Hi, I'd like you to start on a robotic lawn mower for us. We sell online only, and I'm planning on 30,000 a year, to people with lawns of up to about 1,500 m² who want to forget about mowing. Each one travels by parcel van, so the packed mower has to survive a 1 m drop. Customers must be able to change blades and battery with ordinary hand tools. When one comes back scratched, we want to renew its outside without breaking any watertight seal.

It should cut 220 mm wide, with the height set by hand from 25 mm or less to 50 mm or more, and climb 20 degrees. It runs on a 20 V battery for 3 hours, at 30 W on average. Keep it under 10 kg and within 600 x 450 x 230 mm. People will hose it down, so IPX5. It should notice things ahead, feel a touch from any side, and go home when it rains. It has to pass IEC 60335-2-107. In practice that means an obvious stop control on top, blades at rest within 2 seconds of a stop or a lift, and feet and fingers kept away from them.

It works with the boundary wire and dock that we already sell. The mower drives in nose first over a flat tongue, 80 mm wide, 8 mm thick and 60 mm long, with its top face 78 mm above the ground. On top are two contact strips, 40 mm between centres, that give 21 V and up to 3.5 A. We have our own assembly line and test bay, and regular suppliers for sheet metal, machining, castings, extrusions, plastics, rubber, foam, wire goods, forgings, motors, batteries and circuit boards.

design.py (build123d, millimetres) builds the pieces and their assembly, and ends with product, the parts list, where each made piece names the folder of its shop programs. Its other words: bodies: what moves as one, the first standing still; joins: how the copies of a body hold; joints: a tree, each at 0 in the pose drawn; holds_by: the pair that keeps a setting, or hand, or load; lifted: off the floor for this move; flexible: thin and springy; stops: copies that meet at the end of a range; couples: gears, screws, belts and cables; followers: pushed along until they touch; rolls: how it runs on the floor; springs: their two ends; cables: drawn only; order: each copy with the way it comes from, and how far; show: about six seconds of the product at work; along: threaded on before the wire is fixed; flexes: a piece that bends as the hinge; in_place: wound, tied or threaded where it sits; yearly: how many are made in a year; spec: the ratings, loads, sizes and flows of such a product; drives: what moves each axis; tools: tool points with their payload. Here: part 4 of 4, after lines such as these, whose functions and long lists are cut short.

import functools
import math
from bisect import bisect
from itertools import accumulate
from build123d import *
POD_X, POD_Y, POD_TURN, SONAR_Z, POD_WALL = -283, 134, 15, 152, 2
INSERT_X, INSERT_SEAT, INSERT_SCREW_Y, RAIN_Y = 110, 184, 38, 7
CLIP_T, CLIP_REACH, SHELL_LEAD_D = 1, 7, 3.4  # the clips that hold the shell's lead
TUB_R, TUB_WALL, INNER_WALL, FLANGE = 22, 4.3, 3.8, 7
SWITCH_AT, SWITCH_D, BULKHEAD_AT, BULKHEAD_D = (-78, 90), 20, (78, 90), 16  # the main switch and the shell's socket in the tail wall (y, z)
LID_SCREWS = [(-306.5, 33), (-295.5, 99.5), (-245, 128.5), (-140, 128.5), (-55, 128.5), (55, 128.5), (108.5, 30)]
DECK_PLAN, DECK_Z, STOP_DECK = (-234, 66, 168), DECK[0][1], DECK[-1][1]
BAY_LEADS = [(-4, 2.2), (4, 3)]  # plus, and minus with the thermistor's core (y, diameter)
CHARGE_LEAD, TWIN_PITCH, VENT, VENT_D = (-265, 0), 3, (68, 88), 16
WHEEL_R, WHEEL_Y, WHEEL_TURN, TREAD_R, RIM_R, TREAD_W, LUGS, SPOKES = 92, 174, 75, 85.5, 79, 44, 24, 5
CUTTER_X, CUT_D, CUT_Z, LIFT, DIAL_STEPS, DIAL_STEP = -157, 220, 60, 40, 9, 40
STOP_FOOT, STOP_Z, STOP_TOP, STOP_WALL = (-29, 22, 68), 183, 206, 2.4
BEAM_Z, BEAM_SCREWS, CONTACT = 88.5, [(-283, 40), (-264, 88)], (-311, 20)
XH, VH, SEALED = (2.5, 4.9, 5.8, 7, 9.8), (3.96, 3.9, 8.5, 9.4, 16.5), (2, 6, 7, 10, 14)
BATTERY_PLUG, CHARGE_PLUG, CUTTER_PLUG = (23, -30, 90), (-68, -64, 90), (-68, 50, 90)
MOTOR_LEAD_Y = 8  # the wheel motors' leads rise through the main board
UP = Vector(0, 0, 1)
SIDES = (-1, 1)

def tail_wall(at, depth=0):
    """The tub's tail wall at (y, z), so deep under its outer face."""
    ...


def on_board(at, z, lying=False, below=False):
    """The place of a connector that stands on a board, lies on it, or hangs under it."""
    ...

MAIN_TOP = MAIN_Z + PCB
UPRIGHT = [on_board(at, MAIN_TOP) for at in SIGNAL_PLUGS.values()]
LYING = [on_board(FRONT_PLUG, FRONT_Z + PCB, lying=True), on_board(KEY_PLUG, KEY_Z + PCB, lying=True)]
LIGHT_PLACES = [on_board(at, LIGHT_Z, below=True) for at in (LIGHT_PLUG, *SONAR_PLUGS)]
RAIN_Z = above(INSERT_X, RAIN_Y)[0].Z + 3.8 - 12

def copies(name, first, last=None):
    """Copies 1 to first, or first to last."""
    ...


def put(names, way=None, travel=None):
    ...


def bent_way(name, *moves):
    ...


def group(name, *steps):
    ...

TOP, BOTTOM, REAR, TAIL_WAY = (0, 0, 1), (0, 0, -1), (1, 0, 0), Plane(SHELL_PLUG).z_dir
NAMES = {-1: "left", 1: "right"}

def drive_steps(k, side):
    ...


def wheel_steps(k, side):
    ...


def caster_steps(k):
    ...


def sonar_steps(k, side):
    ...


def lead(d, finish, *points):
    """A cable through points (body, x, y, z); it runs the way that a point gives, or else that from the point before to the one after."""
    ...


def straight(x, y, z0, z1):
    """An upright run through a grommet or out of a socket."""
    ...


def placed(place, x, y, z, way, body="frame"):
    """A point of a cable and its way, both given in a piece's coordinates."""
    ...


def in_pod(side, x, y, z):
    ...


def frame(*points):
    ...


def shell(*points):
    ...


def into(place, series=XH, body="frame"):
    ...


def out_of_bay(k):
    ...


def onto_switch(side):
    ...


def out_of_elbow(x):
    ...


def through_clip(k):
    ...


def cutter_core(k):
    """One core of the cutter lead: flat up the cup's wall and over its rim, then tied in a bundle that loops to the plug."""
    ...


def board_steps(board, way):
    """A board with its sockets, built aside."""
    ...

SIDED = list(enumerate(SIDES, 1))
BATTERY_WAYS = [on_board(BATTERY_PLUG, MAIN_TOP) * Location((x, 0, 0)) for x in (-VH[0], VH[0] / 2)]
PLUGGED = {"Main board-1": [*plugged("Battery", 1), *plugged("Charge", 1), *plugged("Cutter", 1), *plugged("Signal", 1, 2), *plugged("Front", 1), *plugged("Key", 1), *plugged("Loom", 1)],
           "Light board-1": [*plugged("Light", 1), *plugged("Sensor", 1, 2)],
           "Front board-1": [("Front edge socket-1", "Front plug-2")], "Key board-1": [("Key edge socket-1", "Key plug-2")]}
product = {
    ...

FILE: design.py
    # Rails: 20 V from the battery through the main switch and a 10 A fuse (converter, charge switch); from it, through a 50 A FET, the motor rail (three bridges, 9.6 A peak);
    # 5 V 1 A from the step-down converter (Hall sensors, key board, buzzer, sonar pings through a filter, the light through a 0.2 A fuse); 3.3 V 0.6 A (controller, radio, stop logic, front board, echo amplifiers).
    # Charging: 21 V 3.5 A from the two contacts through the charge lead, a diode and a switch, with a trickle path for a flat pack. The battery lead also carries the pack's thermistor.
    # Wheel motors: one L6235 bridge each, 2.5 A peak; three phases and five Hall wires (odometry) in each wheel lead. No brakes: the gears' drag and shorted windings hold the mower.
    # Cutter motor: a third L6235, 2.8 A and 4.6 A peak, which also brakes it; phases and Hall wires lie side by side in the flat cutter lead, which has a loop for the 40 mm of travel.
    # Stop: two Hall switches on the key board conduct only while the button's magnet is up. If either opens, or the key lead or its supply is lost, a latch drops: it brakes all
    # three bridges at once and cuts the motor rail 3 s later. Only the start key sets it again. Both casters dropped, or a lost front lead, brake the cutter in hardware;
    # one alone, as in a dip of the lawn, is timed by the controller. A tilt sensor on the main board brakes the cutter too, beyond 30 degrees.
    # Front lead: two boundary coils, two lift sensors, the three-axis collision sensor. Shell loom: the light, both transducers and the rain electrodes, on one plug under the tail.
    # The signal plugs differ in their ways: 8 for the wheel motors, which share one pin-out, 10 for the front lead and 9 for the key lead (the last ways stay empty), 5 for the loom.
    # The twin grommet is on the charge leads before their 5.5 mm ring terminals are crimped, which pass its hole and lie under the contact screws. The switch and the rain electrodes
    # have push-on contacts. Neither kind is drawn
    "cables": [
        lead(BAY_LEADS[1][1], "black rubber", *frame(*out_of_bay(1), (36, -25, 155)), *into(BATTERY_WAYS[1], VH)),
        lead(BAY_LEADS[0][1], "red rubber", *frame(*out_of_bay(0), (48, -46, 153), (48, -64, 140), (50, -72, 108)), *onto_switch(1)),
        lead(BAY_LEADS[0][1], "red rubber", *onto_switch(-1)[::-1], *frame((44, -82, 108), (40, -70, 138), (30, -48, 151)), *into(BATTERY_WAYS[0], VH)),
        *(lead(3.6, "black rubber", *frame((0, side * 22, WHEEL_R), (0, side * 21, WHEEL_R), (0, side * MOTOR_LEAD_Y, 105), (0, side * MOTOR_LEAD_Y, 133.4), (0, side * 21, 146.4)),
               *into(UPRIGHT[k - 1])) for k, side in SIDED),
        *(cutter_core(k) for k in range(8)),
        lead(3.4, "grey rubber", *into(LYING[0])[::-1], *frame((-215, -52, 119), (-157, -72, 126), (-110, -56, 141), (-83, -43, 146)), *into(UPRIGHT[2])),
        lead(3.4, "grey rubber", *into(LYING[1])[::-1], *frame((40, 12, 163), (40, 40, 157), (16, 56, 152), (-24, 56, 148), (-52, 34, 147), (-60, -6, 147), (-48, -36, 147), (-27, -30, 147), (-24, -3, 146)),
             *into(UPRIGHT[3])),
        lead(SHELL_LEAD_D, "grey rubber", *(placed(tail_wall(BULKHEAD_AT, TUB_WALL), 0, 0, z, BOTTOM) for z in (-10, -14)), *frame((58, 76, 104), (46, 72, 132), (20, 70, 146), (-28, 73, 146)), *into(UPRIGHT[4])),
        lead(SHELL_LEAD_D, "black rubber", *out_of_elbow(0), *frame((122, 92, 140)), *shell((104, 98, 162)), through_clip(0), *shell((10, 92, 182), (-70, 96, 174)), through_clip(1), *shell((-208, 88, 164)),
             through_clip(2), *shell((-272, 62, 143), (-276, 36, 133), (-281, 11, 132)), *into(LIGHT_PLACES[0], SEALED, "shell")),
        *(lead(2, "grey rubber", in_pod(side, 8, 0, SONAR_Z), in_pod(side, 13, 0, SONAR_Z), in_pod(side, 22, -3, 142), in_pod(side, 21, -14, 132), in_pod(side, 16, -34, 134),
               *shell((-282, side * 70, 135), (-284, side * 34, 133)), *into(LIGHT_PLACES[k], SEALED, "shell")) for k, side in SIDED),
        *(lead(1.8, colour, *frame((CONTACT[0] + 3, side * CONTACT[1], 87), (-303, side * 13, 84), (-296, side * 2, 81), (-273, side, 81), *straight(CHARGE_LEAD[0], side * TWIN_PITCH / 2, 89, 99),
                                   (-263 + side, -10, 107), (-244 + side, -55, 107 + side), (-212, -88 + side, 112), (-150, -94 + side, 124), (-96, -72 + side, 144), (-77, -64 + side, 149)),
               *into(on_board(CHARGE_PLUG, MAIN_TOP) * Location((2 * side, 0, 0)), VH)) for side, colour in ((-1, "black rubber"), (1, "red rubber"))),
        *(lead(1.8, "grey rubber", *out_of_elbow(2.7 * side), *frame((124, 80 + 2.7 * side, 140)), *shell((128 - side, 64, 162), (124 - side, 36, 168), (114, 16 + side * 4, 172)),
               *shell(*straight(INSERT_X, side * RAIN_Y, 182, round(RAIN_Z, 1)))) for side in SIDES),
    ],
    "rolls": {"along": [-1, 0, 0], "wheels": [[f"{NAMES[side]} {joint}", f"{name}-{k}"] for joint, name in (("wheel", "Tyre"), ("roller", "Caster wheel")) for k, side in SIDED]},
    "drives": [
        *({"joint": f"{NAMES[side]} wheel", "by": [f"Gearmotor-{k}", f"Gearmotor output-{k}"], "rated": 3, "peak": 5, "speed": 200} for k, side in SIDED),
        {"joint": "cutter", "by": ["Cutter motor-1", "Cutter rotor-1"], "rated": 0.18, "peak": 0.3, "speed": 2300 * 6},
    ],
    "tools": [{"on": "Disc-1", "at": [CUTTER_X, 0, CUT_Z], "payload_kg": 0}],
    "order": [
        put("Tub-1"), put("Twin grommet-1", TOP, 45), put("Bay socket-1", BOTTOM, 90), put("Buffer-3", TOP, 15),
        group("switch", put("Main switch-1"), put("Switch seal-1", -TAIL_WAY, 30)), put("@switch", TAIL_WAY, 35), bent_way("Switch nut-1", -TAIL_WAY * 23, UP * 60),
        group("socket", put("Shell socket-1"), put("Socket seal-1", TAIL_WAY, 15)), bent_way("@socket", -TAIL_WAY * 15, UP * 60), put("Socket nut-1", TAIL_WAY, 15),
        *caster_steps(1), *caster_steps(2),
        group("beam", put("Front beam-1"), put(["Caster bush-1", "Caster bush-3"], BOTTOM, 15), put(["Caster bush-2", "Caster bush-4"], TOP, 15),
              put(copies("Buffer", 2), TOP, 15), put("@caster 1", BOTTOM, 45), put("@caster 2", BOTTOM, 45),
              put(copies("Stem clip", 2), (-1, 0, 0), 20), put(copies("Lift magnet", 2), TOP, 15)),
        put("@beam", BOTTOM, 70), put(copies("Beam screw", 4), BOTTOM, 90), put(copies("Charging contact", 2), BOTTOM, 15), put(copies("Contact screw", 2), BOTTOM, 25),
        group("screw", put("Height screw-1"), put("Half nut-1", REAR, 15)),
        group("cutter unit", put("Motor cup-1"), put("Motor seal-1", TOP, 75), put(["Cutter motor-1", "Cutter rotor-1"], TOP, 90), put(copies("Motor screw", 4), BOTTOM, 20), put("Hub-1", BOTTOM, 20),
              put("Hub set screw-1", REAR, 50), put("Hub washer-1", BOTTOM, 10), put("Hub screw-1", BOTTOM, 15), put("@screw", TOP, 65), put(copies("Half nut screw", 2), REAR, 15),
              put("Guide-1", BOTTOM, 70), put("Bellows-1", BOTTOM, 50)),
        put("@cutter unit", TOP, 80), put(copies("Guide screw", 6), TOP, 35),
        *drive_steps(1, -1), *drive_steps(2, 1),
        board_steps("Front board-1", TOP), put("@Front board-1", TOP, 25), put(copies("Front board screw", 2), TOP, 25), put("Front plug-2", REAR, 10),
        put("Heat sink-1", TOP, 30), put("Gap pad-1", TOP, 25),
        board_steps("Main board-1", TOP), put("@Main board-1", TOP, 25), put(copies("Main board screw", 4), TOP, 25), put([plug_ for _, plug_ in PLUGGED["Main board-1"] if plug_ != "Key plug-1"], TOP, 20),
        board_steps("Key board-1", TOP), board_steps("Light board-1", BOTTOM),
        group("button", put("Stop button-1"), put("Stop magnet-1", BOTTOM, 15)),
        group("lid", put("Lid-1"), put("Stop spring-1", TOP, 25), put("@button", TOP, 40), put(copies("Stop washer", 2), BOTTOM, 50), put(copies("Stop screw", 2), BOTTOM, 60),
              put(copies("Blanking plug", 2), BOTTOM, 45), put("@Key board-1", BOTTOM, 45), put(copies("Key board screw", 4), BOTTOM, 45), put("Key plug-2", REAR, 10),
              put("Window-1", TOP, 10), put("Keypad-1", TOP, 10),
              put(copies("Vent membrane", 2), TOP, 15)),
        # The key lead is long enough to be plugged in while the lid stands beside the tub
        put("Lid gasket-1", TOP, 15), put("Key plug-1", TOP, 20), put("@lid", TOP, 60), put(copies("Lid screw", 2 * len(LID_SCREWS)), TOP, 20),
        put("Stem seal-1", TOP, 20), put("Scale plate-1", TOP, 20), put(copies("Scale screw", 2), TOP, 15), put("Detent spring-1", TOP, 25), put("Detent ball-1", TOP, 15),
        put("Dial-1", TOP, 15), put("Dial screw-1", TOP, 25), put("Dial cap-1", TOP, 15),
        group("hatch", put("Battery cover-1"), put("Battery pad-1", TOP, 10), put("Battery gasket-1", TOP, 10)),
        put("Battery-1", BOTTOM, 90), put("@hatch", BOTTOM, 15), put(copies("Battery screw", 4), BOTTOM, 20),
        put(copies("Shell post", 4), TOP, 15),
        group("light", put("Light housing-1"), put("@Light board-1", BOTTOM, 15), {"put": ["Potting-1"], "in_place": "poured"}),
        group("surround", put("Surround-1"), put("Lens-1", (-1, 0, 0), 30), put("@light", BOTTOM, 35), put(copies("Light board screw", 2), BOTTOM, 35), put("Bump magnet-1", BOTTOM, 10)),
        group("insert", put("Rear insert-1"), put(copies("Rain electrode", 2), TOP, 15)),
        group("hood", put("Hood-1"), *sonar_steps(1, -1), *sonar_steps(2, 1), put(copies("Pod screw", 4), BOTTOM, 55), put("@surround", TOP, 75), put(copies("Lead clip", 2, 3), BOTTOM, 15),
              put(copies("Surround screw", 8), BOTTOM, 30), put(copies("Sensor plug", 2), BOTTOM, 15)),
        group("shell", put("Skirt-1"), put("@hood", TOP, 115), put("Lead clip-1", BOTTOM, 15), put(copies("Hood screw", 8), BOTTOM, 20), put("@insert", TOP, 25), put(copies("Insert screw", 2), BOTTOM, 20),
              put("Light plug-1", BOTTOM, 15)),
        put("@shell", TOP, 180), put(copies("Post spacer", 4), BOTTOM, 40), put(copies("Post screw", 4), BOTTOM, 50), put(copies("Post bush", 4), BOTTOM, 15),
        bent_way("Shell plug-1", TAIL_WAY * 8, -UP * 65),
        *wheel_steps(1, -1), *wheel_steps(2, 1),
        put("Shield-1", BOTTOM, 30), put(copies("Shield screw", 4), BOTTOM, 30),
        group("disc", put("Disc-1"), put(copies("Blade insert", 3), TOP, 15), put(copies("Blade washer", 3), BOTTOM, 10), put(copies("Blade", 3), BOTTOM, 10), put(copies("Blade screw", 3), BOTTOM, 15)),
        put("@disc", BOTTOM, 20), put(copies("Disc screw", 3), BOTTOM, 20),
    ],
    "show": [{"move": {"dial": -200}, "seconds": 1.2}, {"light": True, "seconds": 0.3}, {"move": {"cutter": 720}, "seconds": 0.7},
             {"move": {"roll": 450, "cutter": 4320}, "seconds": 2.6, "steady": True}, {"move": {"stop": STOP_DECK - STOP_Z}, "seconds": 0.4}, {"move": {"stop": 0, "dial": 0}, "seconds": 1}],
    "spec": {"grams": 10000, "volts": 20, "watts": 30, "run_hours": 3, "ip": 5},
}
